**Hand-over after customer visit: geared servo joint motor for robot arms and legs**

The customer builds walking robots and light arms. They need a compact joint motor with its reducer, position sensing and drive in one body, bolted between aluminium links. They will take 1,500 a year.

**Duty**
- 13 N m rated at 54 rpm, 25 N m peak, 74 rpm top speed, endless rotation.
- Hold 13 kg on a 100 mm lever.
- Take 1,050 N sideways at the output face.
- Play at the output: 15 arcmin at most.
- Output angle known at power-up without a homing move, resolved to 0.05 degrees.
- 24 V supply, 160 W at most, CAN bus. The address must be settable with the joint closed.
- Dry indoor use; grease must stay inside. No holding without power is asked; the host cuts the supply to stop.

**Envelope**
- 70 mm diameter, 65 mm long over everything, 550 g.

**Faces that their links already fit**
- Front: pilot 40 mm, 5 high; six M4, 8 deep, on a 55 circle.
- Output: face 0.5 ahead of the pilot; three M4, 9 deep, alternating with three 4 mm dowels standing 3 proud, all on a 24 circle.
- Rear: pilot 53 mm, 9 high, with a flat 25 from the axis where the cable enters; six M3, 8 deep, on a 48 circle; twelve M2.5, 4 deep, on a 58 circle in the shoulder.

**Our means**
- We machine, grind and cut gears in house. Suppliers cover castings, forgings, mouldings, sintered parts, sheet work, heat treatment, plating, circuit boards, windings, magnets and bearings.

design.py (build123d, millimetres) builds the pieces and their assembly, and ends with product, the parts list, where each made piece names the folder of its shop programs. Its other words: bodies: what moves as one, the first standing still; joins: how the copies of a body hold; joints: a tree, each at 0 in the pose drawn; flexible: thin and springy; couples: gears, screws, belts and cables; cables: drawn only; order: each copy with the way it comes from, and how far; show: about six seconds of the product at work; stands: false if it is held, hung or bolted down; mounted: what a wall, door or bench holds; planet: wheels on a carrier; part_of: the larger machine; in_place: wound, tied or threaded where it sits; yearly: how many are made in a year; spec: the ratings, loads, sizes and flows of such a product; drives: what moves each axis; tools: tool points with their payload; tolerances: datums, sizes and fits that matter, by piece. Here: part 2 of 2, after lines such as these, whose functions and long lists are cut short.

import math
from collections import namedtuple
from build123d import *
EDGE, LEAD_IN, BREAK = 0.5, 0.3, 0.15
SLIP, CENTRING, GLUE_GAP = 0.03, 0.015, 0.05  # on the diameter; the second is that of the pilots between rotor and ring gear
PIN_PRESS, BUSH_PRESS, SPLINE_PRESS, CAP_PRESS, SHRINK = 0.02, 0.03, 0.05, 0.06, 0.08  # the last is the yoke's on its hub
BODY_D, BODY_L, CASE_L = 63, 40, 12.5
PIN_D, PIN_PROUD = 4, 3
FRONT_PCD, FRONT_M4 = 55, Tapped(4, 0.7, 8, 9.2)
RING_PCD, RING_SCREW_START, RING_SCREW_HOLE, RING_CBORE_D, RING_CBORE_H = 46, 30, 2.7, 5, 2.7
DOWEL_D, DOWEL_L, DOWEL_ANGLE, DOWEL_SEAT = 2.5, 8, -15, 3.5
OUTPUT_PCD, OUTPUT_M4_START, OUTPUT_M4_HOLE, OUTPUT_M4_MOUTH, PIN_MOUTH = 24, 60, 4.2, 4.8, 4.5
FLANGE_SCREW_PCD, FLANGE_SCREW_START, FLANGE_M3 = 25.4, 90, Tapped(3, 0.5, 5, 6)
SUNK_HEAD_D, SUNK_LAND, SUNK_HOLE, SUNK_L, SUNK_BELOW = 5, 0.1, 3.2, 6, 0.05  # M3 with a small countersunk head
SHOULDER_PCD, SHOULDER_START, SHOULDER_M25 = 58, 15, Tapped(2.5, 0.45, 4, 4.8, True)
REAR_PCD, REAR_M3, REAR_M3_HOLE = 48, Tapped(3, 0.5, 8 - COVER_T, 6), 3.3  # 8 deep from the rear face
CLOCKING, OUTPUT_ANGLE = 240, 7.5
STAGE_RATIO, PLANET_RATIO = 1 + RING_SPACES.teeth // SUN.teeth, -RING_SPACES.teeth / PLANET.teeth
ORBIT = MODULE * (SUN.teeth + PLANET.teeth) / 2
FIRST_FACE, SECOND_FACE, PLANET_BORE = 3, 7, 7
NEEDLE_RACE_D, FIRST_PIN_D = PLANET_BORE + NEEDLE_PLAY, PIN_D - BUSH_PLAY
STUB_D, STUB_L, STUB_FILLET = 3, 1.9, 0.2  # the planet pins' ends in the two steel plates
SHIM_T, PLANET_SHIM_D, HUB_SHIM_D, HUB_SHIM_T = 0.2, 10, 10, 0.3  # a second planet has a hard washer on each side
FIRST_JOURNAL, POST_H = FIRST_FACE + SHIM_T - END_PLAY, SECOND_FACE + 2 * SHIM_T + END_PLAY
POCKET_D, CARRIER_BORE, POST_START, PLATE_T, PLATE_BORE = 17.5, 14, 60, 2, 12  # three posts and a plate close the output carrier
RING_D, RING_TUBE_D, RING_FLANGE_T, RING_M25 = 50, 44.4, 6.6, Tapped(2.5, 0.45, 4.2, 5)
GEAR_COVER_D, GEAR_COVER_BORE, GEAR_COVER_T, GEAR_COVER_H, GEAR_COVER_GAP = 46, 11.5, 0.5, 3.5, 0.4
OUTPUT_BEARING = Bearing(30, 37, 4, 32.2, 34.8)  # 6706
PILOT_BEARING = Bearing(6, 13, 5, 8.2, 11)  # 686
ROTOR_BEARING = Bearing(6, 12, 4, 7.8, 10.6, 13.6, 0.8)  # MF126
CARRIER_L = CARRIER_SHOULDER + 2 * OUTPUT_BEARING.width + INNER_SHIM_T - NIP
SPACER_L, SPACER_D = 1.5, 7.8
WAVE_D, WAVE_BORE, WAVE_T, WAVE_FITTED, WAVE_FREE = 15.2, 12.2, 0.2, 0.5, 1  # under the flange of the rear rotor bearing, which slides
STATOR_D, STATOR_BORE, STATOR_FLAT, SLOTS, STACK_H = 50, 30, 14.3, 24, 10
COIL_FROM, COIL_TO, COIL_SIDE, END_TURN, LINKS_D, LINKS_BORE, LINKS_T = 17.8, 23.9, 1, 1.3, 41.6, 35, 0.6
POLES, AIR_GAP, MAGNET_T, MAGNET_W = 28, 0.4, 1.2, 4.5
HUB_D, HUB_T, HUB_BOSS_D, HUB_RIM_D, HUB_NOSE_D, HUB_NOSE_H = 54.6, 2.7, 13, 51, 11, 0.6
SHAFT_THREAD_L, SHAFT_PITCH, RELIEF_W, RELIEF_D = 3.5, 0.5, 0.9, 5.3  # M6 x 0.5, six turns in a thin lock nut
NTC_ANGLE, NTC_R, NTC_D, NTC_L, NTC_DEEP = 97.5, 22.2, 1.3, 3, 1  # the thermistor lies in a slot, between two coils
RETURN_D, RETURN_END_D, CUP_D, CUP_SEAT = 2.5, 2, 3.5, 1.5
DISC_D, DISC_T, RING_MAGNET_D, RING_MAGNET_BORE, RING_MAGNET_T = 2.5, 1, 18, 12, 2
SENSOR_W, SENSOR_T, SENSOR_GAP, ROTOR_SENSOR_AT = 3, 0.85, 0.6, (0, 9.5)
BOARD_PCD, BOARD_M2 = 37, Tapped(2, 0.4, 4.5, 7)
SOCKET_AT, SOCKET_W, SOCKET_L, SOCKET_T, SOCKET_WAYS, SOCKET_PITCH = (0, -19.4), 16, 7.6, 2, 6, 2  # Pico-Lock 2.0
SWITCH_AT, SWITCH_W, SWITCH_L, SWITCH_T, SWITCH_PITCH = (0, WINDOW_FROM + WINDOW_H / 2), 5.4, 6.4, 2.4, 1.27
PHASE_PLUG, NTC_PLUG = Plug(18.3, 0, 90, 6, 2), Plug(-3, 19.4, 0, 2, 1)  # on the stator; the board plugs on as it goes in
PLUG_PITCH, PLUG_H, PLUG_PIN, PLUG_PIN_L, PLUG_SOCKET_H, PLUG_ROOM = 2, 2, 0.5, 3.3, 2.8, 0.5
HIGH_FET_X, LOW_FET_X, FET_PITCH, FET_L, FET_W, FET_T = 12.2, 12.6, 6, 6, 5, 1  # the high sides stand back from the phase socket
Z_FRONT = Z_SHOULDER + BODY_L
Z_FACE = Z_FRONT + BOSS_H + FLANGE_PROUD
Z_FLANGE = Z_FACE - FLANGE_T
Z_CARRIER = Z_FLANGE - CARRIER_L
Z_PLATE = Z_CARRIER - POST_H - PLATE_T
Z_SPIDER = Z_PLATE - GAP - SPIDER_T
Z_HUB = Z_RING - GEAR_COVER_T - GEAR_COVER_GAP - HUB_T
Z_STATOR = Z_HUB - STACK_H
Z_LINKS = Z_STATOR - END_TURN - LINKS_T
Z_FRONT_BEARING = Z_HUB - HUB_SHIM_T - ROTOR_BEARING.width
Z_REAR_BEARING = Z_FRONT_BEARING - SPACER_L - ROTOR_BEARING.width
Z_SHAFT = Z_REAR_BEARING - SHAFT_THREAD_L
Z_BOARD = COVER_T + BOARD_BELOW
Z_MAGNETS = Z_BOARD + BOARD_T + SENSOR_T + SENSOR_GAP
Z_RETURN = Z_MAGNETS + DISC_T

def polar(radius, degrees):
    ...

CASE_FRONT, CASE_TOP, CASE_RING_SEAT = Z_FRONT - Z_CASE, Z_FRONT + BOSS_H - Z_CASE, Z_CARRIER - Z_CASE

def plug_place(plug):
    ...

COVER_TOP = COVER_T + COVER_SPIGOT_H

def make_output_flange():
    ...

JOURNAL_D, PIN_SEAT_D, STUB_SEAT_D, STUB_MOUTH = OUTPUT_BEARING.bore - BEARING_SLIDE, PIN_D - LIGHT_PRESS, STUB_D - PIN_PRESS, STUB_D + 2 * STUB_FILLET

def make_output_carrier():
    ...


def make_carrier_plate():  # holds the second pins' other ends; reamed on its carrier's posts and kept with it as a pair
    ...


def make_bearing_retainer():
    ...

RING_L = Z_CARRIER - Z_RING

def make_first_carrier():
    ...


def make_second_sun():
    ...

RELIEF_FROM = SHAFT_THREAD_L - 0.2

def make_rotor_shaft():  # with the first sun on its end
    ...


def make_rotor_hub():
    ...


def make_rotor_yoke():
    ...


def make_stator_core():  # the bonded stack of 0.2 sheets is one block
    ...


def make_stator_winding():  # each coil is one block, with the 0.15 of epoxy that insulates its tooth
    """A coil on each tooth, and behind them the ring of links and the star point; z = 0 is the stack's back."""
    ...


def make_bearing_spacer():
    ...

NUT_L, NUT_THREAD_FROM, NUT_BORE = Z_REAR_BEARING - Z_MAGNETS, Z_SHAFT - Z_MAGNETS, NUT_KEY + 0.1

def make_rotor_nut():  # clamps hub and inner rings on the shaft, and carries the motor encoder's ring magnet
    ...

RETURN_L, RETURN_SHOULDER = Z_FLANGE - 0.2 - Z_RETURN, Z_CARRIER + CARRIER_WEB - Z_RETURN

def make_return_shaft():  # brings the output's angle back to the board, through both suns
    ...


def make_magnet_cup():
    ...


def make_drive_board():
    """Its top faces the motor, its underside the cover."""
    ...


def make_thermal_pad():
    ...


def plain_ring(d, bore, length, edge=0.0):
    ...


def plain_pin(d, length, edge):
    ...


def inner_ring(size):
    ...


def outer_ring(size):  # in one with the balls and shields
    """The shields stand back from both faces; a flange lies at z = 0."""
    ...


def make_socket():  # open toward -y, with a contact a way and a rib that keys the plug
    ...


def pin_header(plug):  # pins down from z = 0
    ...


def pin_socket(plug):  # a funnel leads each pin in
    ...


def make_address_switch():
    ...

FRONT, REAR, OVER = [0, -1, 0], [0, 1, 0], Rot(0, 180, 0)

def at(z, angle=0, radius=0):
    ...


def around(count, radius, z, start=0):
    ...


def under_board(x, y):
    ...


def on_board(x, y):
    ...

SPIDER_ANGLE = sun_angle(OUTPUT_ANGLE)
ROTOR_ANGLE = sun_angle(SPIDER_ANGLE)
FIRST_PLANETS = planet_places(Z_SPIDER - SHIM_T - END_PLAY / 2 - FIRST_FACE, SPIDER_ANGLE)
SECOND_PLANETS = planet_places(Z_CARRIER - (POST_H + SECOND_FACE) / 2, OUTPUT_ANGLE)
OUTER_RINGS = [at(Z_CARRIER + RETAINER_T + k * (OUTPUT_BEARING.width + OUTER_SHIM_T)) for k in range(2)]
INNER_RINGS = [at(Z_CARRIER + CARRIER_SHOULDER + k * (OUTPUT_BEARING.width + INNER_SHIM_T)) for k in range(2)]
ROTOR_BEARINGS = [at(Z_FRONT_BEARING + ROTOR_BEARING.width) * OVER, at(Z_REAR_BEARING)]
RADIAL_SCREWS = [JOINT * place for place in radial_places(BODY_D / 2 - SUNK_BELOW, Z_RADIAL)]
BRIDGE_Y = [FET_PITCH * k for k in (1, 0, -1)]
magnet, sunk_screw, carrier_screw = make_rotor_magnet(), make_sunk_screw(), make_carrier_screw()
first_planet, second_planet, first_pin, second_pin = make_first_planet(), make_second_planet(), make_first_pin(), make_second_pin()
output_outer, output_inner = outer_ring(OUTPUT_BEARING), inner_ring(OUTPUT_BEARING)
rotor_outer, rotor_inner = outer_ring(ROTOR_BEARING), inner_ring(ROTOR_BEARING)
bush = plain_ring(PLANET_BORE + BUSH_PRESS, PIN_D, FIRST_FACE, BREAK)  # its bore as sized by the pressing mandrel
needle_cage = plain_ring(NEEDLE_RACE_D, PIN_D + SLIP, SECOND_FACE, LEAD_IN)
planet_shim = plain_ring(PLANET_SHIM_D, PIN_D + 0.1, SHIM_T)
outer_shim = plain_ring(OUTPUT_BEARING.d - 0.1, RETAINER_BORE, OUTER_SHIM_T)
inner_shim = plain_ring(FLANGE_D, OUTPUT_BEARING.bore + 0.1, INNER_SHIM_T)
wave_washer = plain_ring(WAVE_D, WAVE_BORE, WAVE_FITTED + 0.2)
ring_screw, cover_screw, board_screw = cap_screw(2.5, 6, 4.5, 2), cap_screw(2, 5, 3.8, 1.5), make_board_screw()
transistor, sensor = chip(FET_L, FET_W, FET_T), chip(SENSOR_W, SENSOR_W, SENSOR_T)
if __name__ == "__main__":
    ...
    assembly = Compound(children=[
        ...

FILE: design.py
        at(Z_CARRIER - DOWEL_SEAT, DOWEL_ANGLE, RING_PCD / 2) * plain_pin(DOWEL_D, DOWEL_L, 0.25),  # Ring dowel-1
        *[place * ring_screw for place in around(6, RING_PCD / 2, Z_FRONT - RING_CBORE_H, RING_SCREW_START)],  # Ring screw
        at(Z_CARRIER) * make_bearing_retainer(),  # Bearing retainer-1
        *[place * output_outer for place in OUTER_RINGS],  # Output bearing outer ring
        *[place * output_inner for place in INNER_RINGS],  # Output bearing inner ring
        OUTER_RINGS[0] * Pos(0, 0, OUTPUT_BEARING.width) * outer_shim,  # Outer bearing shim-1
        INNER_RINGS[0] * Pos(0, 0, OUTPUT_BEARING.width) * inner_shim,  # Inner bearing shim-1
        at(Z_CARRIER, OUTPUT_ANGLE) * make_output_carrier(),  # Output carrier-1
        at(Z_FLANGE, OUTPUT_ANGLE) * make_output_flange(),  # Output flange-1
        *[place * sunk_screw for place in around(3, FLANGE_SCREW_PCD / 2, Z_FACE - SUNK_BELOW, OUTPUT_ANGLE + FLANGE_SCREW_START)],  # Flange screw
        at(Z_PLATE, OUTPUT_ANGLE) * make_carrier_plate(),  # Carrier plate-1
        *[place * OVER * carrier_screw for place in around(3, ORBIT, Z_PLATE + SUNK_BELOW, OUTPUT_ANGLE + POST_START)],  # Carrier screw
        *[place * second_pin for place in around(3, ORBIT, Z_CARRIER - POST_H, OUTPUT_ANGLE)],  # Second planet pin
        *[place * planet_shim for z in (POST_H, SHIM_T) for place in around(3, ORBIT, Z_CARRIER - z, OUTPUT_ANGLE)],  # Second thrust washer
        *[place * second_planet for place in SECOND_PLANETS],  # Second planet gear
        *[place * needle_cage for place in SECOND_PLANETS],  # Needle cage
        at(Z_CARRIER) * outer_ring(PILOT_BEARING),  # Pilot bearing outer ring-1
        at(Z_CARRIER) * inner_ring(PILOT_BEARING),  # Pilot bearing inner ring-1
        at(Z_SPIDER, SPIDER_ANGLE) * make_second_sun(),  # Second sun gear-1
        at(Z_SPIDER, SPIDER_ANGLE) * make_first_carrier(),  # First carrier-1
        *[place * OVER * first_pin for place in around(3, ORBIT, Z_SPIDER, SPIDER_ANGLE)],  # First planet pin
        *[place * planet_shim for place in around(3, ORBIT, Z_SPIDER - SHIM_T, SPIDER_ANGLE)],  # First thrust washer
        *[place * first_planet for place in FIRST_PLANETS],  # First planet gear
        *[place * bush for place in FIRST_PLANETS],  # Planet bush
        at(Z_SHAFT, ROTOR_ANGLE) * make_rotor_shaft(),  # Rotor shaft-1
        at(Z_HUB, ROTOR_ANGLE) * make_rotor_hub(),  # Rotor hub-1
        at(Z_STATOR, ROTOR_ANGLE) * make_rotor_yoke(),  # Rotor yoke-1
        *[place * magnet for place in around(POLES, 0, Z_STATOR, ROTOR_ANGLE)],  # Rotor magnet
        at(Z_HUB - HUB_SHIM_T) * plain_ring(HUB_SHIM_D, ROTOR_BEARING.bore + 0.1, HUB_SHIM_T),  # Hub washer-1
        *[place * rotor_outer for place in ROTOR_BEARINGS],  # Rotor bearing outer ring
        *[place * rotor_inner for place in ROTOR_BEARINGS],  # Rotor bearing inner ring
        at(Z_FRONT_BEARING - SPACER_L) * make_bearing_spacer(),  # Bearing spacer-1
        at(Z_REAR_BEARING + ROTOR_BEARING.flange_t) * wave_washer,  # Wave washer-1
        at(Z_MAGNETS, ROTOR_ANGLE) * make_rotor_nut(),  # Rotor nut-1
        at(Z_STATOR) * make_stator_core(),  # Stator core-1
        at(Z_STATOR) * make_stator_winding(),  # Stator winding-1
        at(Z_STATOR + NTC_DEEP, NTC_ANGLE, NTC_R) * plain_pin(NTC_D, NTC_L, LEAD_IN),  # Thermistor-1
        at(Z_LINKS - PLUG_H) * plug_place(PHASE_PLUG) * pin_header(PHASE_PLUG),  # Phase plug-1
        at(Z_LINKS - PLUG_H) * plug_place(NTC_PLUG) * pin_header(NTC_PLUG),  # Thermistor plug-1
        at(Z_MAGNETS) * plain_ring(RING_MAGNET_D, RING_MAGNET_BORE, RING_MAGNET_T, BREAK),  # Motor encoder magnet-1
        at(Z_RETURN) * make_return_shaft(),  # Return shaft-1
        at(Z_MAGNETS) * make_magnet_cup(),  # Magnet cup-1
        at(Z_MAGNETS) * plain_pin(DISC_D, DISC_T, BREAK),  # Output encoder magnet-1
        at(Z_BOARD) * make_drive_board(),  # Drive board-1
        on_board(0, 0) * sensor,  # Output encoder-1
        on_board(*ROTOR_SENSOR_AT) * sensor,  # Motor encoder-1
        *[on_board(HIGH_FET_X, y) * transistor for y in BRIDGE_Y],  # High transistor
        *[under_board(LOW_FET_X, y) * transistor for y in BRIDGE_Y],  # Low transistor
        on_board(0, 0) * plug_place(PHASE_PLUG) * pin_socket(PHASE_PLUG),  # Phase socket-1
        on_board(0, 0) * plug_place(NTC_PLUG) * pin_socket(NTC_PLUG),  # Thermistor socket-1
        under_board(*SOCKET_AT) * make_socket(),  # Socket-1
        under_board(*SWITCH_AT) * make_address_switch(),  # Address switch-1
        *[place * OVER * board_screw for place in around(4, BOARD_PCD / 2, Z_BOARD, 45)],  # Board screw
        at(COVER_TOP, 0, LOW_FET_X) * make_thermal_pad(),  # Thermal pad-1
    ])


def copies(name, count):
    return [f"{name}-{k + 1}" for k in range(count)]


def point(place):
    return [round(v, 3) for v in place.position]


def outward(place):
    return [round(v, 4) for v in Plane(place).z_dir]


def made(name, material, finish, **more):
    return {name: {"folder": name.lower().replace(" ", "_"), "material": material, "finish": finish, **more}}


def put(names, way=None, travel=20):
    names = [names] if isinstance(names, str) else names
    return {"put": names, "from": way, "travel": travel} if way else {"put": names}


def rings(bearing, number):
    return [f"{bearing} bearing outer ring-{number}", f"{bearing} bearing inner ring-{number}"]


def fit(size, d, z, x=0, y=0):
    return {"at": point(Pos(x, y, z)), "d": d, "size": size}


def thermistor_lead(side):
    """Down the slot, then in behind the links to its pin of the plug."""
    bead, bend = (at(z, NTC_ANGLE, NTC_R) * Pos(0, side * NTC_D / 4) for z in (Z_STATOR + NTC_DEEP, Z_STATOR - END_TURN / 2))
    pin = at(Z_LINKS - LINKS_T / 3) * plug_place(NTC_PLUG) * Pos(-side * PLUG_PITCH / 2, PLUG_PITCH / 2)
    inward = [round(v, 4) for v in -Plane(at(0)).y_dir]
    return {"d": 0.3, "finish": "white plastic", "through": [["housing", point(bead), REAR], ["housing", point(bend), REAR], ["housing", point(pin), inward]]}


BLACK, GEAR_STEEL = "#141416 anodised aluminium", "case-hardening steel 16MnCr5"
SUNK_SCREW = {"bought": "countersunk socket screw M3x6, small head 5", "material": "steel", "finish": "blackened steel",
              "threads": [{"male": True, "d": 3, "pitch": 0.5, "from": [0, 0, -1.1], "to": [0, 0, -SUNK_L]}]}
SHIM = {"material": "spring steel", "finish": "steel"}
TRANSISTOR = {"bought": "MOSFET CSD18534Q5A 60 V 50 A", "finish": "black plastic", "grams": 0.1}

product = {
    "name": "Geared servo joint motor, 36 to 1",
    "yearly": 1500,
    "part_of": "robot arm or leg",
    "stands": False,
    "mounted": ["Motor housing-1"],
    "pieces": {
        **made("Motor housing", "aluminium 6061-T6", BLACK),
        **made("Gear case", "aluminium 6061-T6", BLACK),
        **made("Rear cover", "aluminium 6061-T6", BLACK),
        **made("Output flange", "aluminium 6061-T6", "anodised aluminium"),
        **made("Output carrier", "aluminium 7075-T6", "aluminium"),
        **made("Carrier plate", "alloy steel 42CrMo4", "steel"),
        **made("Bearing retainer", "spring steel", "steel"),
        **made("Ring gear", "alloy steel 42CrMo4", "steel"),
        **made("Gear cover", "steel C45", "steel"),
        **made("Second planet gear", GEAR_STEEL, "steel"),
        **made("Second planet pin", "bearing steel 100Cr6", "steel"),
        **made("Second sun gear", GEAR_STEEL, "steel"),
        **made("First carrier", "alloy steel 42CrMo4", "steel"),
        **made("First planet gear", GEAR_STEEL, "steel"),
        **made("First planet pin", "bearing steel 100Cr6", "steel"),
        **made("Rotor shaft", GEAR_STEEL, "steel",
               threads=[{"male": True, "d": 6, "pitch": SHAFT_PITCH, "from": [0, 0, 0], "to": [0, 0, RELIEF_FROM]}]),
        **made("Rotor hub", "aluminium 7075-T6", "aluminium"),
        **made("Rotor yoke", "steel C45", "zinc steel"),
        **made("Bearing spacer", "stainless steel 303", "stainless steel"),
        **made("Rotor nut", "aluminium 6061-T6", "aluminium",
               threads=[{"male": False, "d": 6, "pitch": SHAFT_PITCH, "from": [0, 0, NUT_THREAD_FROM], "to": [0, 0, NUT_L]}]),
        **made("Return shaft", "stainless steel 303", "stainless steel"),
        **made("Magnet cup", "aluminium 6061-T6", "aluminium"),
        **made("Drive board", "FR4", "black"),
        **made("Thermal pad", "silicone", "light blue silicone"),
        "Stator core": {"bought": "stator core 5010, 24 slots, bonded 0.2 mm silicon steel, stack 10 +-0.1, epoxy coated", "material": "steel", "finish": "steel", "grams": 54},
        "Stator winding": {"bought": "enamelled copper wire 0.56, class H 180 C, motor winding of 24 coils x 13 turns in star, 24 V 4.4 A", "material": "copper", "finish": "copper", "grams": 22},
        "Rotor magnet": {"bought": "NdFeB N35SH arc magnet 10 x 4.5 x 1.2", "finish": "nickel", "grams": 0.4},
        "Motor encoder magnet": {"bought": "bonded NdFeB ring magnet 18 x 12 x 2, 14 poles on its face, 150 C", "finish": "dark grey plastic", "grams": 1.7},
        "Output encoder magnet": {"bought": "NdFeB N35SH disc magnet 2.5 x 1, diametric", "finish": "nickel", "grams": 0.04},
        "Thermistor": {"bought": "NTC thermistor 10k, glass bead 1.3 x 3, 250 C", "finish": "black plastic", "grams": 0.02},
        "Phase plug": {"bought": "pin header 2.0 pitch, 2 x 6 ways, 3 A a way", "material": "brass", "finish": "black plastic", "grams": 0.4},
        "Thermistor plug": {"bought": "pin header 2.0 pitch, 2 ways", "material": "brass", "finish": "black plastic", "grams": 0.07},
        "Output bearing outer ring": {"bought": "ball bearing 6706-ZZ 30x37x4", "finish": "steel", "grams": 4.5},
        "Output bearing inner ring": {"bought": "ball bearing 6706-ZZ 30x37x4", "finish": "steel", "grams": 2.7},
        "Rotor bearing outer ring": {"bought": "flanged ball bearing MF126-ZZ 6x12x4", "finish": "steel", "grams": 1.3},
        "Rotor bearing inner ring": {"bought": "flanged ball bearing MF126-ZZ 6x12x4", "finish": "steel", "grams": 0.6},
        "Pilot bearing outer ring": {"bought": "BEARING 686"},
        "Pilot bearing inner ring": {"bought": "BEARING 686"},
        "Needle cage": {"bought": "needle roller cage K4x7x7", "material": "steel", "finish": "steel", "grams": 0.5},
        "Planet bush": {"bought": "sintered bronze bush ISO 2795 4x7x3", "material": "sintered bronze", "finish": "bronze"},
        "Second thrust washer": {"bought": "shim washer 4x10x0.2", **SHIM},
        "First thrust washer": {"bought": "shim washer 4x10x0.2", **SHIM},
        "Outer bearing shim": {"bought": "precision shim ring 35x37x0.36", **SHIM},
        "Inner bearing shim": {"bought": "precision shim ring 30x32x0.3", **SHIM},
        "Wave washer": {"bought": f"wave washer {WAVE_BORE}x{WAVE_D}x{WAVE_T}, 3 waves, free height {WAVE_FREE}, 20 N at {WAVE_FITTED}", **SHIM, "grams": 0.1, "flexible": True},
        "Hub washer": {"bought": "shim washer 6x10x0.3", **SHIM},
        "Ring dowel": {"bought": "ISO2338 2.5x8", "finish": "blackened steel"},
        "Ring screw": {"bought": "ISO4762 M2.5x6", "finish": "blackened steel"},
        "Cover screw": {"bought": "ISO4762 M2x5", "finish": "blackened steel"},
        "Board screw": {"bought": "ISO7045 M2x5"},
        "Case screw": SUNK_SCREW,
        "Flange screw": SUNK_SCREW,
        "Carrier screw": {"bought": "ISO10642 M3x6", "finish": "blackened steel"},
        "Output encoder": {"bought": "magnetic angle sensor MA600A, on axis, read at 14 bit, 3.3 V", "finish": "black plastic", "grams": 0.03},
        "Motor encoder": {"bought": "magnetic angle sensor MA600A, side-shaft, 16 bit a pole pair, 3.3 V", "finish": "black plastic", "grams": 0.03},
        "High transistor": TRANSISTOR,
        "Low transistor": TRANSISTOR,
        "Socket": {"bought": "keyed socket Molex Pico-Lock 205338-0006, 6 ways, 5 A a way", "finish": "beige plastic", "grams": 0.4},
        "Phase socket": {"bought": "low pin socket 2.0 pitch, 2 x 6 ways, 3 A a way", "material": "phosphor bronze", "finish": "black plastic", "grams": 0.4},
        "Thermistor socket": {"bought": "low pin socket 2.0 pitch, 2 ways", "material": "phosphor bronze", "finish": "black plastic", "grams": 0.07},
        "Address switch": {"bought": "DIP switch CHS-04A, 4 ways, 1.27 pitch", "finish": "dark grey plastic", "grams": 0.15},
    },
    # The thrust washers lie loose and the needle cages roll round slower than their planets; each is listed with its neighbour
    "bodies": {
        "housing": ["Motor housing-1"],
        "output": ["Output carrier-1", "Output flange-1", *copies("Flange screw", 3), "Carrier plate-1", *copies("Carrier screw", 3),
                   *copies("Second planet pin", 3), *copies("Second thrust washer", 6), *copies("Output bearing inner ring", 2), "Inner bearing shim-1",
                   "Pilot bearing outer ring-1", "Return shaft-1", "Magnet cup-1", "Output encoder magnet-1"],
        "first carrier": ["First carrier-1", "Second sun gear-1", "Pilot bearing inner ring-1", *copies("First planet pin", 3), *copies("First thrust washer", 3)],
        "rotor": ["Rotor shaft-1", "Rotor hub-1", "Rotor yoke-1", *copies("Rotor magnet", POLES), "Hub washer-1", *copies("Rotor bearing inner ring", 2),
                  "Bearing spacer-1", "Rotor nut-1", "Motor encoder magnet-1"],
        **{f"second planet {k}": [f"Second planet gear-{k}", f"Needle cage-{k}"] for k in (1, 2, 3)},
        **{f"first planet {k}": [f"First planet gear-{k}", f"Planet bush-{k}"] for k in (1, 2, 3)},
    },
    # The rotor nut and every screw go in with a medium thread locker, which has no join of its own
    "joins": [
        ["Ring dowel-1", "Gear case-1", "press"],  # a stepped punch sets its depth
        *[[ring, "Gear case-1", "press"] for ring in copies("Output bearing outer ring", 2)],
        ["Gear cover-1", "Ring gear-1", "press"],
        ["Rotor bearing outer ring-1", "Motor housing-1", "press"],
        ["Pilot bearing outer ring-1", "Output carrier-1", "press"],
        *[[pin, cheek, "press"] for pin in copies("Second planet pin", 3) for cheek in ("Output carrier-1", "Carrier plate-1")],
        *[[pin, "First carrier-1", "press"] for pin in copies("First planet pin", 3)],
        *[[f"Planet bush-{k}", f"First planet gear-{k}", "press"] for k in (1, 2, 3)],
        ["Second sun gear-1", "First carrier-1", "press"],
        ["Rotor hub-1", "Rotor shaft-1", "press"],
        ["Rotor yoke-1", "Rotor hub-1", "press"],
        ["Return shaft-1", "Output carrier-1", "press"],
        *[[magnet, "Rotor yoke-1", "glue"] for magnet in copies("Rotor magnet", POLES)],
        ["Stator core-1", "Motor housing-1", "glue"],
        ["Stator winding-1", "Stator core-1", "glue"],  # wound tight and varnished
        ["Thermistor-1", "Stator winding-1", "glue"],
        ["Phase plug-1", "Stator winding-1", "solder"],
        ["Thermistor plug-1", "Stator winding-1", "glue"],
        ["Motor encoder magnet-1", "Rotor nut-1", "glue"],
        ["Magnet cup-1", "Return shaft-1", "glue"],
        ["Output encoder magnet-1", "Magnet cup-1", "glue"],
        ["Thermal pad-1", "Rear cover-1", "glue"],  # by its own tack; the transistors squeeze it by a fifth
        *[[part, "Drive board-1", "solder"] for part in
          ["Output encoder-1", "Motor encoder-1", "Phase socket-1", "Thermistor socket-1", "Socket-1", "Address switch-1",
           *copies("High transistor", 3), *copies("Low transistor", 3)]],
    ],
    "joints": [
        {"name": "output", "type": "hinge", "on": "housing", "moves": "output", "at": point(at(Z_CARRIER + CARRIER_L / 2)), "axis": FRONT},
        {"name": "first carrier", "type": "hinge", "on": "output", "moves": "first carrier", "at": point(at(Z_CARRIER + 2)), "axis": FRONT},
        {"name": "rotor", "type": "hinge", "on": "housing", "moves": "rotor", "at": point(at(Z_FRONT_BEARING)), "axis": FRONT},
        *[{"name": f"second planet {k}", "type": "hinge", "on": "output", "moves": f"second planet {k}", "at": point(place * Pos(0, 0, SECOND_FACE / 2)), "axis": FRONT}
          for k, place in enumerate(SECOND_PLANETS, 1)],
        *[{"name": f"first planet {k}", "type": "hinge", "on": "first carrier", "moves": f"first planet {k}", "at": point(place * Pos(0, 0, FIRST_FACE / 2)), "axis": FRONT}
          for k, place in enumerate(FIRST_PLANETS, 1)],
    ],
    "couples": [
        *[{"follows": f"second planet {k}", "drive": "output", "ratio": PLANET_RATIO, "between": [f"Second planet gear-{k}", "Ring gear-1"], "planet": True} for k in (1, 2, 3)],
        {"follows": "first carrier", "drive": "output", "ratio": STAGE_RATIO - 1, "between": ["Second sun gear-1", "Second planet gear-1"], "planet": True},
        *[{"follows": f"first planet {k}", "drive": "output", "ratio": PLANET_RATIO * STAGE_RATIO, "between": [f"First planet gear-{k}", "Ring gear-1"], "planet": True} for k in (1, 2, 3)],
        {"follows": "rotor", "drive": "output", "ratio": STAGE_RATIO ** 2, "between": ["Rotor shaft-1", "First planet gear-1"], "planet": True},
    ],
    "drives": [{"joint": "output", "by": ["Stator winding-1", "Rotor magnet-1"], "rated": 13, "peak": 25, "speed": 444, "brake": False}],
    # The joint has no payload of its own: 13 kg is its rated torque on a lever of 100, which belongs to the robot
    "tools": [{"on": "Output flange-1", "at": point(at(Z_FACE)), "payload_kg": 13}],
    # Rails: VM, 24 V (12 to 32), for 4.4 A rated and 8.5 A peak in the phases, from the host through two plus and two minus ways of the socket and a 10 A fuse;
    # Motor: three half bridges with a Kelvin shunt each, under a DRV8323 gate driver; four pins of the phase plug a phase (1.1 A each at rated torque, 2.1 A at peak).
    # Thermistor: a divider at the controller's ADC; two leads to its plug.
    # Motor encoder and output encoder: on the board, at the controller's SPI; no cable.
    # Bus: CAN, on two ways of the socket. There is no brake, fan or stop button: the host cuts VM.
    # Braking feeds the host's supply. Over 34 V the drive shorts its low sides, and the winding takes the energy.
    # Both plugs are potted to the winding's links in a jig that takes the stator's flat.
    "cables": [thermistor_lead(side) for side in (-1, 1)],
    "order": [
        put("Motor housing-1"),
        put(rings("Rotor", 1), FRONT, 25),
        {"group": "stator", "steps": [
            put("Stator core-1"),
            {"put": ["Stator winding-1"], "in_place": "wound"},
            put("Thermistor-1", REAR, 10),
            put(["Phase plug-1", "Thermistor plug-1"], REAR, 5)]},
        put("@stator", FRONT, 35),
        {"group": "rotor", "steps": [
            put("Rotor yoke-1"),
            put("Rotor hub-1", FRONT, 10),
            put("Rotor shaft-1", FRONT, 25),
            put(copies("Rotor magnet", POLES), REAR, 15),
            put("Hub washer-1", REAR, 20)]},
        put("@rotor", FRONT, 35),
        put(["Bearing spacer-1", "Wave washer-1"], REAR, 25),
        put(rings("Rotor", 2), REAR, 25),
        put("Rotor nut-1", REAR, 20),
        put("Motor encoder magnet-1", REAR, 15),
        {"group": "gearbox", "steps": [
            put("Gear case-1"),
            put("Ring dowel-1", FRONT, 15),
            put(rings("Output", 2), REAR, 30),
            put(["Outer bearing shim-1", "Inner bearing shim-1"], REAR, 30),
            put(rings("Output", 1), REAR, 30),
            put("Bearing retainer-1", REAR, 25),
            put("Ring gear-1", REAR, 25),
            put(copies("Ring screw", 6), FRONT, 15),
            {"group": "second stage", "steps": [
                put("Output carrier-1"),
                put("Return shaft-1", REAR, 20),
                put(rings("Pilot", 1), REAR, 45),
                {"group": "second planets", "steps": [
                    put("Carrier plate-1"),
                    put(copies("Second planet pin", 3), FRONT, 5),
                    put(copies("Second thrust washer", 6)[:3], FRONT, 25),
                    put(copies("Needle cage", 3), FRONT, 25),
                    put(copies("Second planet gear", 3), FRONT, 25),
                    put(copies("Second thrust washer", 6)[3:], FRONT, 20)]},
                put("@second planets", REAR, 50),
                put(copies("Carrier screw", 3), REAR, 10)]},
            put("@second stage", REAR, 35),
            put("Output flange-1", FRONT, 10),
            put(copies("Flange screw", 3), FRONT, 15),
            {"group": "first stage", "steps": [
                put("First carrier-1"),
                put("Second sun gear-1", FRONT, 10),
                put(copies("First planet pin", 3), REAR, 5),
                put(copies("First thrust washer", 3), REAR, 10),
                *[step for k in (1, 2, 3) for step in (
                    {"group": f"bushed planet {k}", "steps": [put(f"First planet gear-{k}"), put(f"Planet bush-{k}", REAR, 5)]},
                    put(f"@bushed planet {k}", REAR, 10))]]},
            put("@first stage", REAR, 45),
            put("Gear cover-1", REAR, 25),
            put("Magnet cup-1", REAR, 10),
            put("Output encoder magnet-1", REAR, 10)]},
        put("@gearbox", FRONT, 40),
        *[put(screw, outward(place), 10) for screw, place in zip(copies("Case screw", 6), RADIAL_SCREWS)],
        {"group": "drive", "steps": [
            put("Drive board-1"),
            put(["Output encoder-1", "Motor encoder-1", "Phase socket-1", "Thermistor socket-1", *copies("High transistor", 3)], FRONT, 5),
            put(["Socket-1", "Address switch-1", *copies("Low transistor", 3)], REAR, 5)]},
        put("@drive", REAR, 15),
        put(copies("Board screw", 4), REAR, 15),
        {"group": "cover", "steps": [put("Rear cover-1"), put("Thermal pad-1", FRONT, 5)]},
        put("@cover", REAR, 10),
        put(copies("Cover screw", 4), REAR, 10),
    ],
    "tolerances": {
        "Gear case": {"general": "ISO 2768-mK",
                      "features": [{"at": point(Pos(*polar(RING_PCD / 2, DOWEL_ANGLE), (CASE_FRONT + CASE_RING_SEAT) / 2)), "d": DOWEL_D - PIN_PRESS, "size": "H7"},
                                   fit("JS7", RING_D, CASE_RING_SEAT - RING_FLANGE_T / 2)]},
        # The rim centres the ring on the second planets, and the tube holds the gear cover
        "Ring gear": {"features": [fit("js7", RING_D - CENTRING, RING_L - RING_FLANGE_T / 2), fit("h7", RING_TUBE_D, GEAR_COVER_H / 2)]},
        "Gear cover": {"features": [fit("H7", RING_TUBE_D - CAP_PRESS, GEAR_COVER_H / 2)]},
        # Yoke, return shaft and the planet pins' stubs are held by their press alone
        "Rotor yoke": {"features": [fit("H7", HUB_D, STACK_H + HUB_T / 2)]},
        "Rotor hub": {"features": [fit("js7", HUB_D + SHRINK, HUB_T / 2)]},
        "Return shaft": {"features": [fit("js7", RETURN_END_D + PIN_PRESS, (RETURN_SHOULDER + RETURN_L) / 2)]},
        "First planet pin": {"features": [fit("js6", STUB_D, -STUB_L / 2)]},
        # The needles' two races, and the seats that grip the inner one
        "Second planet gear": {"features": [fit("JS5", NEEDLE_RACE_D, SECOND_FACE / 2)]},
        "Second planet pin": {"features": [fit("h5", PIN_D, POST_H / 2), fit("js6", STUB_D, -STUB_L / 2)]},
        "Output carrier": {"features": [fit("JS6", PIN_SEAT_D, CARRIER_L / 2, *polar(ORBIT, angle)) for angle in (0, 120, 240)]},
        # The plate is screwed on the posts, and its pin holes are drilled and reamed through the carrier's; the pair is marked at one post
        "together": [["Output carrier", "Carrier plate"]],
    },
    "show": [
        {"move": {"output": 90}, "seconds": 1.2},
        {"move": {"output": -90}, "seconds": 1.5},
        {"move": {"output": 360}, "seconds": 2, "steady": True},
        {"move": {"output": 0}, "seconds": 1.5},
    ],
    "spec": {
        "size": [BODY_D, Z_FACE + PIN_PROUD, BODY_D],
        "grams": 460,
        "volts": 24,
        "watts": 160,  # the most; at rated torque the losses must leave through a metal link, or the thermistor cuts the current
        "mates": [["Gear case-1", f"PCD {FRONT_PCD}"], ["Output carrier-1", f"PCD {OUTPUT_PCD}"],
                  ["Motor housing-1", f"PCD {SHOULDER_PCD}"], ["Motor housing-1", f"PCD {REAR_PCD}"]],
        "loads": [{"joint": "output", "newton_metres": 25}, {"on": "Output flange-1", "newtons": 1050, "way": [0, 0, -1], "at": point(at(Z_FACE))}],
    },
}
